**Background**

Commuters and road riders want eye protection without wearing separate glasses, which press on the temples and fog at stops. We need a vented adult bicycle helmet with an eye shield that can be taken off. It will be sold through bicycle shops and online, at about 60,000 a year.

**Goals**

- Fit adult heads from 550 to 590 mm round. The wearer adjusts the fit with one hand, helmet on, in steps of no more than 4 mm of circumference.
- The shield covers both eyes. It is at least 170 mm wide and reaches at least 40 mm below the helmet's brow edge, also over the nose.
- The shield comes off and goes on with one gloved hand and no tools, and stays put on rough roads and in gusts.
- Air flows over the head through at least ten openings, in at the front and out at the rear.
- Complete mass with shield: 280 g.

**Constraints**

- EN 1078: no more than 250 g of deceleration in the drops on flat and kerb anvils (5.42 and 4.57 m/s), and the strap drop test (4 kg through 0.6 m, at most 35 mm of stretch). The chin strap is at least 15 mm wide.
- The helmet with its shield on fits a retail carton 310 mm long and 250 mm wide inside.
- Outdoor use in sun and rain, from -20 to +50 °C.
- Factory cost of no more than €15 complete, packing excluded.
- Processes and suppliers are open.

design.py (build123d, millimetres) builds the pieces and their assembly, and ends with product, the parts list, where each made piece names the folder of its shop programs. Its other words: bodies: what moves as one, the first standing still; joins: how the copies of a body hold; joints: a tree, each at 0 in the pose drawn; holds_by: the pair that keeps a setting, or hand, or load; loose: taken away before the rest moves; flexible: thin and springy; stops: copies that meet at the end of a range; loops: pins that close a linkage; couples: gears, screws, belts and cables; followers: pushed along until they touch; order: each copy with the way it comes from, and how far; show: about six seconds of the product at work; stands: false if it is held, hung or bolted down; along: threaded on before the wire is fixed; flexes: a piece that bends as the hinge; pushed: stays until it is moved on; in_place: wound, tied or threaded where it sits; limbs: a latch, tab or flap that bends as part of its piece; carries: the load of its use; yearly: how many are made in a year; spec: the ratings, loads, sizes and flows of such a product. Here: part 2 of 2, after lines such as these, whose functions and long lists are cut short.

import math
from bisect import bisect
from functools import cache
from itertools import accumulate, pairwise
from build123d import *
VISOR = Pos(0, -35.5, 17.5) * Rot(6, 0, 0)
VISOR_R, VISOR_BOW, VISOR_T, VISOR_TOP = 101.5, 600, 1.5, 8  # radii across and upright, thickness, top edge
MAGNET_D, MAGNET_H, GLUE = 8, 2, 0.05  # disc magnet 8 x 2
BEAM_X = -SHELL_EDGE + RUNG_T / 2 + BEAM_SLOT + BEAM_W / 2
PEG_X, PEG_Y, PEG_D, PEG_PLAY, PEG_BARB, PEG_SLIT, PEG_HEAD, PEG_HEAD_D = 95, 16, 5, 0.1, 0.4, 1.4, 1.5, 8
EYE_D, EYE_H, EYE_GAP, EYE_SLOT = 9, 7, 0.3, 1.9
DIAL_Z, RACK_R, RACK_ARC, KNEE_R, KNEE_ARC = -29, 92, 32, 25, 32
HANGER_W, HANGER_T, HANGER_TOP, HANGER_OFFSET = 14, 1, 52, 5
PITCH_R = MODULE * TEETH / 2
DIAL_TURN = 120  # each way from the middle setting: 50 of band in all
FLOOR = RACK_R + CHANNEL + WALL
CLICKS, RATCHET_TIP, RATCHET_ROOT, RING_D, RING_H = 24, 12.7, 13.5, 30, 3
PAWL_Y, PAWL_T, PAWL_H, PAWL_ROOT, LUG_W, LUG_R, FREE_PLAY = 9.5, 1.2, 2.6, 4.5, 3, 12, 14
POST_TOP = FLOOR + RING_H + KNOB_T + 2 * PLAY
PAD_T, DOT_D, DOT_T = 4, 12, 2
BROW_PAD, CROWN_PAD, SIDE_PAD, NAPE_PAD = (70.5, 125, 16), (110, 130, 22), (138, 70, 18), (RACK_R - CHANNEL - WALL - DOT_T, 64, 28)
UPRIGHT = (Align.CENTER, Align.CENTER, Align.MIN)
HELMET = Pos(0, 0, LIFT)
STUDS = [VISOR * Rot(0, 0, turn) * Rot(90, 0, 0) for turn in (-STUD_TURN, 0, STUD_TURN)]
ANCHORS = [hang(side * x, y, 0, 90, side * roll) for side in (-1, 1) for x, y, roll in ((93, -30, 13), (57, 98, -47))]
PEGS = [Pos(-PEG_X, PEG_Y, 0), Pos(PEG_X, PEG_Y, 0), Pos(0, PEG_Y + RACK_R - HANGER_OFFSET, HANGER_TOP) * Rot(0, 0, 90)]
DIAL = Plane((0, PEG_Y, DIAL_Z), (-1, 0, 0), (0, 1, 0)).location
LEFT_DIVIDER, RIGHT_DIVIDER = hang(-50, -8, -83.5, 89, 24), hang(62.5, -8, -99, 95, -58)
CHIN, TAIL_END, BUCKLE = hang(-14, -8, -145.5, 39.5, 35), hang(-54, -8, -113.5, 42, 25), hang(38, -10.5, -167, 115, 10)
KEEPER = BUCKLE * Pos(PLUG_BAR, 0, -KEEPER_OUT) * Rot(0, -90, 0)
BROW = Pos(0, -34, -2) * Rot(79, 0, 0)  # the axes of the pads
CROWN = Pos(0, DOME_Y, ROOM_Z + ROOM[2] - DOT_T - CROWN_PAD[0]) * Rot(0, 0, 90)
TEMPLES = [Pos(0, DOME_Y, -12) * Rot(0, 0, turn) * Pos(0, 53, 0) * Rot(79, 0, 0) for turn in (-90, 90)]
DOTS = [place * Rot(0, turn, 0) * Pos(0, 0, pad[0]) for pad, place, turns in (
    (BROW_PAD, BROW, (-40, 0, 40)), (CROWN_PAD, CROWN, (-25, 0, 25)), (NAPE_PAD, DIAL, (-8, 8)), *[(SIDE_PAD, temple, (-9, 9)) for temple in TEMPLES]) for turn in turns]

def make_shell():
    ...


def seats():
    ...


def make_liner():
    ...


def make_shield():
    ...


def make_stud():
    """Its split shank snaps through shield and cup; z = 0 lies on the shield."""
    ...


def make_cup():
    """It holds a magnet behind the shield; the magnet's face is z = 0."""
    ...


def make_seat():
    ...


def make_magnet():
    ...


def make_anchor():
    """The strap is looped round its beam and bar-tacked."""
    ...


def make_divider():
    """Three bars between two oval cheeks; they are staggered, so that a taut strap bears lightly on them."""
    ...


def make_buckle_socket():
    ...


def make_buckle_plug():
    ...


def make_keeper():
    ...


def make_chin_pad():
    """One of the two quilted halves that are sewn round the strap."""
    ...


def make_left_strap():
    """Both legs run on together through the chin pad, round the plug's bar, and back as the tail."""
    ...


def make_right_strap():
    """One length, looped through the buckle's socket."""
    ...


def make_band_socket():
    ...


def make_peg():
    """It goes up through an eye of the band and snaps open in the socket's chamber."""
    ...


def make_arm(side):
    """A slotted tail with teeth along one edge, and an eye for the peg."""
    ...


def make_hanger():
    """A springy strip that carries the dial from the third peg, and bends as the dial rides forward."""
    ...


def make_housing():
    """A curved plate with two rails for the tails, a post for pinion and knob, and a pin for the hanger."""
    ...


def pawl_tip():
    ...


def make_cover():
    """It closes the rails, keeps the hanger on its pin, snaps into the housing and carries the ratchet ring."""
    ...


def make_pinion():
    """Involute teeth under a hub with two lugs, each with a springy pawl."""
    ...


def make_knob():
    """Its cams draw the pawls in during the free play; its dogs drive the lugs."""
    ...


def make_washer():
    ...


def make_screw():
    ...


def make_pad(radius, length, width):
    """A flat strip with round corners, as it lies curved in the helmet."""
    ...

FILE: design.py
def make_dot():
    with BuildPart() as dot:
        Cylinder(DOT_D / 2, DOT_T, align=UPRIGHT)
    return dot.part

if __name__ == "__main__":
    stud, cup, seat, magnet, anchor, divider = make_stud(), make_cup(), make_seat(), make_magnet(), make_anchor(), make_divider()
    chin_pad, socket, peg, side_pad, dot = make_chin_pad(), make_band_socket(), make_peg(), make_pad(*SIDE_PAD), make_dot()
    assembly = Compound(children=[
        HELMET * make_liner(),  # Liner-1
        HELMET * make_shell(),  # Shell-1
        *[HELMET * place * seat for place in seats()],  # Magnet seat
        *[HELMET * place * Pos(0, 0, -MAGNET_H - GLUE) * magnet for place in seats()],  # Brow magnet
        HELMET * VISOR * make_shield(),  # Shield-1
        *[HELMET * place * Pos(0, 0, VISOR_R) * stud for place in STUDS],  # Stud
        *[HELMET * place * Rot(180, 0, 0) * cup for place in seats()],  # Stud cup
        *[HELMET * place * Pos(0, 0, GLUE) * magnet for place in seats()],  # Shield magnet
        *[HELMET * place * anchor for place in ANCHORS],  # Anchor
        HELMET * make_left_strap(),  # Long strap-1
        HELMET * make_right_strap(),  # Short strap-1
        *[HELMET * place * divider for place in (LEFT_DIVIDER, RIGHT_DIVIDER)],  # Divider
        *[HELMET * CHIN * Rot(turn, 0, 0) * chin_pad for turn in (0, 180)],  # Chin pad
        HELMET * KEEPER * make_keeper(),  # Strap keeper-1
        HELMET * BUCKLE * make_buckle_socket(),  # Buckle socket-1
        HELMET * BUCKLE * make_buckle_plug(),  # Buckle plug-1
        *[HELMET * place * socket for place in PEGS],  # Band socket
        *[HELMET * place * peg for place in PEGS],  # Band peg
        HELMET * DIAL * make_arm(1),  # Outer arm-1
        HELMET * DIAL * make_arm(-1),  # Inner arm-1
        HELMET * DIAL * make_hanger(),  # Hanger-1
        HELMET * DIAL * make_housing(),  # Dial housing-1
        HELMET * DIAL * make_cover(),  # Dial cover-1
        HELMET * DIAL * make_pinion(),  # Pinion-1
        HELMET * DIAL * make_knob(),  # Knob-1
        HELMET * DIAL * Pos(0, 0, POST_TOP) * make_washer(),  # Washer-1
        HELMET * DIAL * Pos(0, 0, POST_TOP + 0.8) * make_screw(),  # Screw-1
        HELMET * BROW * make_pad(*BROW_PAD),  # Brow pad-1
        HELMET * CROWN * make_pad(*CROWN_PAD),  # Crown pad-1
        HELMET * DIAL * make_pad(*NAPE_PAD),  # Nape pad-1
        *[HELMET * place * side_pad for place in TEMPLES],  # Side pad
        *[HELMET * place * dot for place in DOTS],  # Pad dot
    ])


def copies(name, count):
    return [f"{name}-{k + 1}" for k in range(count)]


def made(folder, material, finish="black plastic"):
    return {"folder": folder, "material": material, "finish": finish}


def at(place):
    return list((HELMET * place).position)


def way(place, local=(0, 0, 1)):
    return list(Plane(place).from_local_coords(local) - place.position)


def pawl_box(side):
    corners = [(side * PAWL_ROOT, side * (PAWL_Y + 1), FLOOR), (side * (pawl_tip() - 1), side * (PAWL_Y - PAWL_T - 0.5), FLOOR + RING_H)]
    return [[pick(v) for v in zip(*corners)] for pick in (min, max)]


PAWLS = (("upper pawl", 1), ("lower pawl", -1))
WEBBING = {"material": "fabric", "finish": "#1b1e24 fabric", "flexible": True}
BUCKLE_UNIT = {"bought": "side-release helmet buckle 15 mm, long pattern, acetal, rated 900 N for EN 1078", "material": "acetal (POM)", "finish": "black plastic"}
STUCK = {("Liner-1", "Brow pad-1"): (1, 2, 3), ("Liner-1", "Crown pad-1"): (4, 5, 6), ("Dial housing-1", "Nape pad-1"): (7, 8),
         ("Liner-1", "Side pad-1"): (9, 10), ("Liner-1", "Side pad-2"): (11, 12)}  # the dots between each pair
RACK_RATIO = PITCH_R / RACK_R
JERKS = (570, 340) * 2  # N on front and rear anchors in the retention drop of EN 1078
BACK, UP, DOWN = [0, 1, 0], [0, 0, 1], [0, 0, -1]

product = {
    "name": "Bicycle helmet with magnetic eye shield",
    "yearly": 60000,
    "pieces": {
        "Liner": made("liner", "foam", "#1c1d20 foam"),
        "Shell": made("shell", "PC", "#e6edf5 plastic"),
        "Magnet seat": made("magnet_seat", "PA6"),
        "Brow magnet": {"bought": "MAGNET 8x2"},
        "Shield": made("shield", "PC", "#2f4a58 clear"),
        "Stud": made("stud", "acetal (POM)"),
        "Stud cup": made("stud_cup", "ASA"),
        "Shield magnet": {"bought": "MAGNET 8x2"},
        "Anchor": made("anchor", "PA6-GF30"),
        "Long strap": {"bought": "polyester webbing 15 x 1.2, hot-cut from the roll", **WEBBING},
        "Short strap": {"bought": "polyester webbing 15 x 1.2, hot-cut from the roll, short", **WEBBING},
        "Divider": made("divider", "PA6-GF30"),
        "Chin pad": made("chin_pad", "foam", "#454a5e fabric"),
        "Strap keeper": {"bought": "rubber keeper ring for 15 mm webbing", "material": "rubber EPDM", "finish": "black rubber"},
        "Buckle socket": BUCKLE_UNIT,
        "Buckle plug": BUCKLE_UNIT,
        "Band socket": made("band_socket", "PA6"),
        "Band peg": made("band_peg", "acetal (POM)"),
        "Outer arm": made("outer_arm", "PA6"),
        "Inner arm": made("inner_arm", "PA6"),
        "Hanger": {**made("hanger", "PA6"), "flexible": True},
        "Dial housing": made("dial_housing", "PA6"),
        "Dial cover": made("dial_cover", "PA6"),
        "Pinion": made("pinion", "acetal (POM)"),
        "Knob": made("knob", "ASA"),
        "Washer": {"bought": "large washer ISO 7093 M3, stainless", "material": "stainless steel 304", "finish": "stainless steel"},
        "Screw": {"bought": "TAPPING 2.9x9.5", "finish": "stainless steel"},
        "Brow pad": made("brow_pad", "foam", "#2a2c33 fabric"),
        "Crown pad": made("crown_pad", "foam", "#2a2c33 fabric"),
        "Nape pad": made("nape_pad", "foam", "#2a2c33 fabric"),
        "Side pad": made("side_pad", "foam", "#2a2c33 fabric"),
        "Pad dot": {"bought": "hook-and-loop dot pair 12 mm, self-adhesive", "material": "fabric", "finish": "black fabric"},
    },
    "bodies": {
        "helmet": ["Liner-1"],
        "shield": ["Shield-1", *copies("Stud", 3), *copies("Stud cup", 3), *copies("Shield magnet", 3)],
        "outer arm": ["Outer arm-1"],
        "cradle": ["Dial housing-1", "Dial cover-1", "Washer-1", "Screw-1", "Nape pad-1", "Pad dot-7", "Pad dot-8"],
        "inner arm": ["Inner arm-1"],
        "hanger": ["Hanger-1"],
        "pinion": ["Pinion-1"],
        "knob": ["Knob-1"],
    },
    "joins": [
        *[[insert, "Liner-1", "overmould"] for insert in ["Shell-1", *copies("Magnet seat", 3), *copies("Anchor", 4), *copies("Band socket", 3)]],
        *[[f"{a}-{k}", f"{b}-{k}", how] for k in (1, 2, 3) for a, b, how in (("Brow magnet", "Magnet seat", "glue"), ("Shield magnet", "Stud cup", "glue"), ("Stud", "Stud cup", "snap"))],
        *[[strap, f"Anchor-{k}", "sew"] for strap, ends in (("Long strap-1", (1, 2)), ("Short strap-1", (3, 4))) for k in ends],
        ["Strap keeper-1", "Long strap-1", "press"],
        *[[f"Band peg-{k}", f"Band socket-{k}", "snap"] for k in (1, 2, 3)],
        ["Chin pad-1", "Chin pad-2", "sew"],
        ["Dial cover-1", "Dial housing-1", "snap"],
        *[[f"Pad dot-{k}", copy, "glue"] for pair, dots in STUCK.items() for copy in pair for k in dots],
    ],
    "joints": [
        {"name": "shield", "type": "slide", "on": "helmet", "moves": "shield", "at": at(seats()[1]), "axis": way(STUDS[1]), "range": [0, 70], "loose": True},
        {"name": "swing", "type": "hinge", "on": "helmet", "moves": "outer arm", "at": at(PEGS[0] * Pos(0, 0, -4)), "axis": UP, "range": [-9, 9]},
        {"name": "outer rack", "type": "hinge", "on": "outer arm", "moves": "cradle", "at": at(DIAL), "axis": UP, "range": [-8, 8]},
        {"name": "inner rack", "type": "hinge", "on": "cradle", "moves": "inner arm", "at": at(DIAL), "axis": UP, "range": [-8, 8]},
        {"name": "hanger", "type": "hinge", "on": "helmet", "moves": "hanger", "at": at(Pos(0, PEG_Y + RACK_R, HANGER_TOP - EYE_H)), "axis": [1, 0, 0], "range": [-15, 15], "flexes": "Hanger-1"},
        {"name": "dial", "type": "hinge", "on": "cradle", "moves": "pinion", "at": at(DIAL * Pos(0, 0, FLOOR)), "axis": BACK, "range": [-DIAL_TURN, DIAL_TURN], "holds_by": ["Pinion-1", "Dial cover-1"]},
        {"name": "release", "type": "hinge", "on": "pinion", "moves": "knob", "at": at(DIAL * Pos(0, 0, FLOOR + RING_H)), "axis": BACK, "range": [0, FREE_PLAY], "holds_by": "hand"},
    ],
    "loops": [{"between": ["inner arm", "helmet"], "type": "slot", "along": [1, 0, 0], "at": at(PEGS[1] * Pos(0, 0, -4)), "axis": UP}],
    "couples": [
        {"follows": "outer rack", "drive": "dial", "ratio": -RACK_RATIO, "between": ["Outer arm-1", "Pinion-1"]},
        {"follows": "inner rack", "drive": "dial", "ratio": -RACK_RATIO, "between": ["Inner arm-1", "Pinion-1"]},
    ],
    "limbs": [{"name": name, "of": "Pinion-1", "box": pawl_box(side), "at": at(DIAL * Pos(side * PAWL_ROOT, side * (PAWL_Y - PAWL_T / 2), FLOOR + PAWL_H / 2)), "axis": BACK, "range": [0, 8]} for name, side in PAWLS],
    "followers": [*[{"joint": name, "between": [name, "Dial cover-1", "Knob-1"], "toward": -1} for name, _ in PAWLS],
                  {"joint": "hanger", "between": ["Hanger-1", "Dial housing-1", "Dial cover-1"], "pushed": True}],
    "stops": [
        *[{"joint": "dial", "at": turn, "between": ["Pinion-1", "Outer arm-1"]} for turn in (-DIAL_TURN, DIAL_TURN)],
        *[{"joint": "release", "at": turn, "between": ["Knob-1", "Pinion-1"]} for turn in (0, FREE_PLAY)],
    ],
    "order": [
        {"put": ["Shell-1", *copies("Magnet seat", 3), *copies("Anchor", 4), *copies("Band socket", 3)]},
        {"put": ["Liner-1"], "in_place": "poured"},
        *[{"put": [f"Brow magnet-{k + 1}"], "from": way(place), "travel": 20} for k, place in enumerate(STUDS)],
        {"group": "band", "steps": [
            {"put": ["Dial housing-1"]},
            *[{"put": [copy], "from": BACK, "travel": 110} for copy in ("Inner arm-1", "Outer arm-1", "Hanger-1", "Dial cover-1", "Pinion-1", "Knob-1", "Washer-1", "Screw-1")],
            {"put": ["Pad dot-7", "Pad dot-8"], "from": [0, -1, 0], "travel": 20},
            {"put": ["Nape pad-1"], "from": [0, -1, 0], "travel": 100}]},
        {"put": ["@band"], "from": DOWN, "travel": 80},
        {"put": copies("Band peg", 2), "from": DOWN, "travel": 30},
        {"put": ["Band peg-3"], "path": [[0, 0, -22], [0, -40, 0], [0, 0, -90]]},
        {"put": copies("Pad dot", 3), "path": [[0, 15, 0], [0, 0, -40]]},
        {"put": ["Brow pad-1"], "path": [[0, 15, 0], [0, 0, -60]]},
        {"put": copies("Pad dot", 6)[3:], "from": DOWN, "travel": 140},
        {"put": ["Crown pad-1"], "from": DOWN, "travel": 140},
        *[{"put": put, "path": [[side * 15, 0, 0], [0, 0, -70]]} for side, dots, pad in ((1, (9, 10), 1), (-1, (11, 12), 2)) for put in ([f"Pad dot-{k}" for k in dots], [f"Side pad-{pad}"])],
        {"put": ["Long strap-1", "Short strap-1"], "in_place": "threaded"},
        *[{"put": [copy], "along": "Long strap-1"} for copy in ("Divider-1", "Strap keeper-1", "Buckle plug-1")],
        *[{"put": [copy], "along": "Short strap-1"} for copy in ("Divider-2", "Buckle socket-1")],
        *[{"put": [f"Chin pad-{k}"], "from": way(CHIN, (0, 0, side)), "travel": 15} for k, side in ((1, 1), (2, -1))],
        {"group": "visor", "steps": [
            {"put": ["Shield-1"]},
            *[{"put": [f"{name}-{k + 1}"], "from": way(place, (0, 0, side)), "travel": 20} for name, side in (("Stud", 1), ("Stud cup", -1), ("Shield magnet", -1)) for k, place in enumerate(STUDS)]]},
        {"put": ["@visor"], "from": way(STUDS[1]), "travel": 90},
    ],
    "show": [
        {"move": {"shield": 70}, "seconds": 1},
        {"move": {"dial": -DIAL_TURN}, "seconds": 1.2},
        {"move": {"release": FREE_PLAY}, "seconds": 0.3},
        {"move": {"dial": DIAL_TURN}, "seconds": 1.4},
        {"move": {"release": 0}, "seconds": 0.2},
        {"move": {"dial": 0}, "seconds": 0.9},
        {"move": {"shield": 0}, "seconds": 1},
    ],
    "stands": False,
    "carries": [{"on": copies("Anchor", 4), "newtons": 500}],
    "spec": {"size": [280, 220, None], "grams": 280, "use": "bicycle, outdoor", "celsius": [-20, 50],
             "loads": [{"on": copy, "newtons": jerk, "way": DOWN, "at": at(place * Pos(BEAM_X, 0, 0))} for copy, jerk, place in zip(copies("Anchor", 4), JERKS, ANCHORS)],
             "work": [{"drive": "dial", "by": "finger", "out": "outer rack", "travel": 2 * DIAL_TURN * RACK_RATIO, "newtons": 15 * RACK_R}]},
}
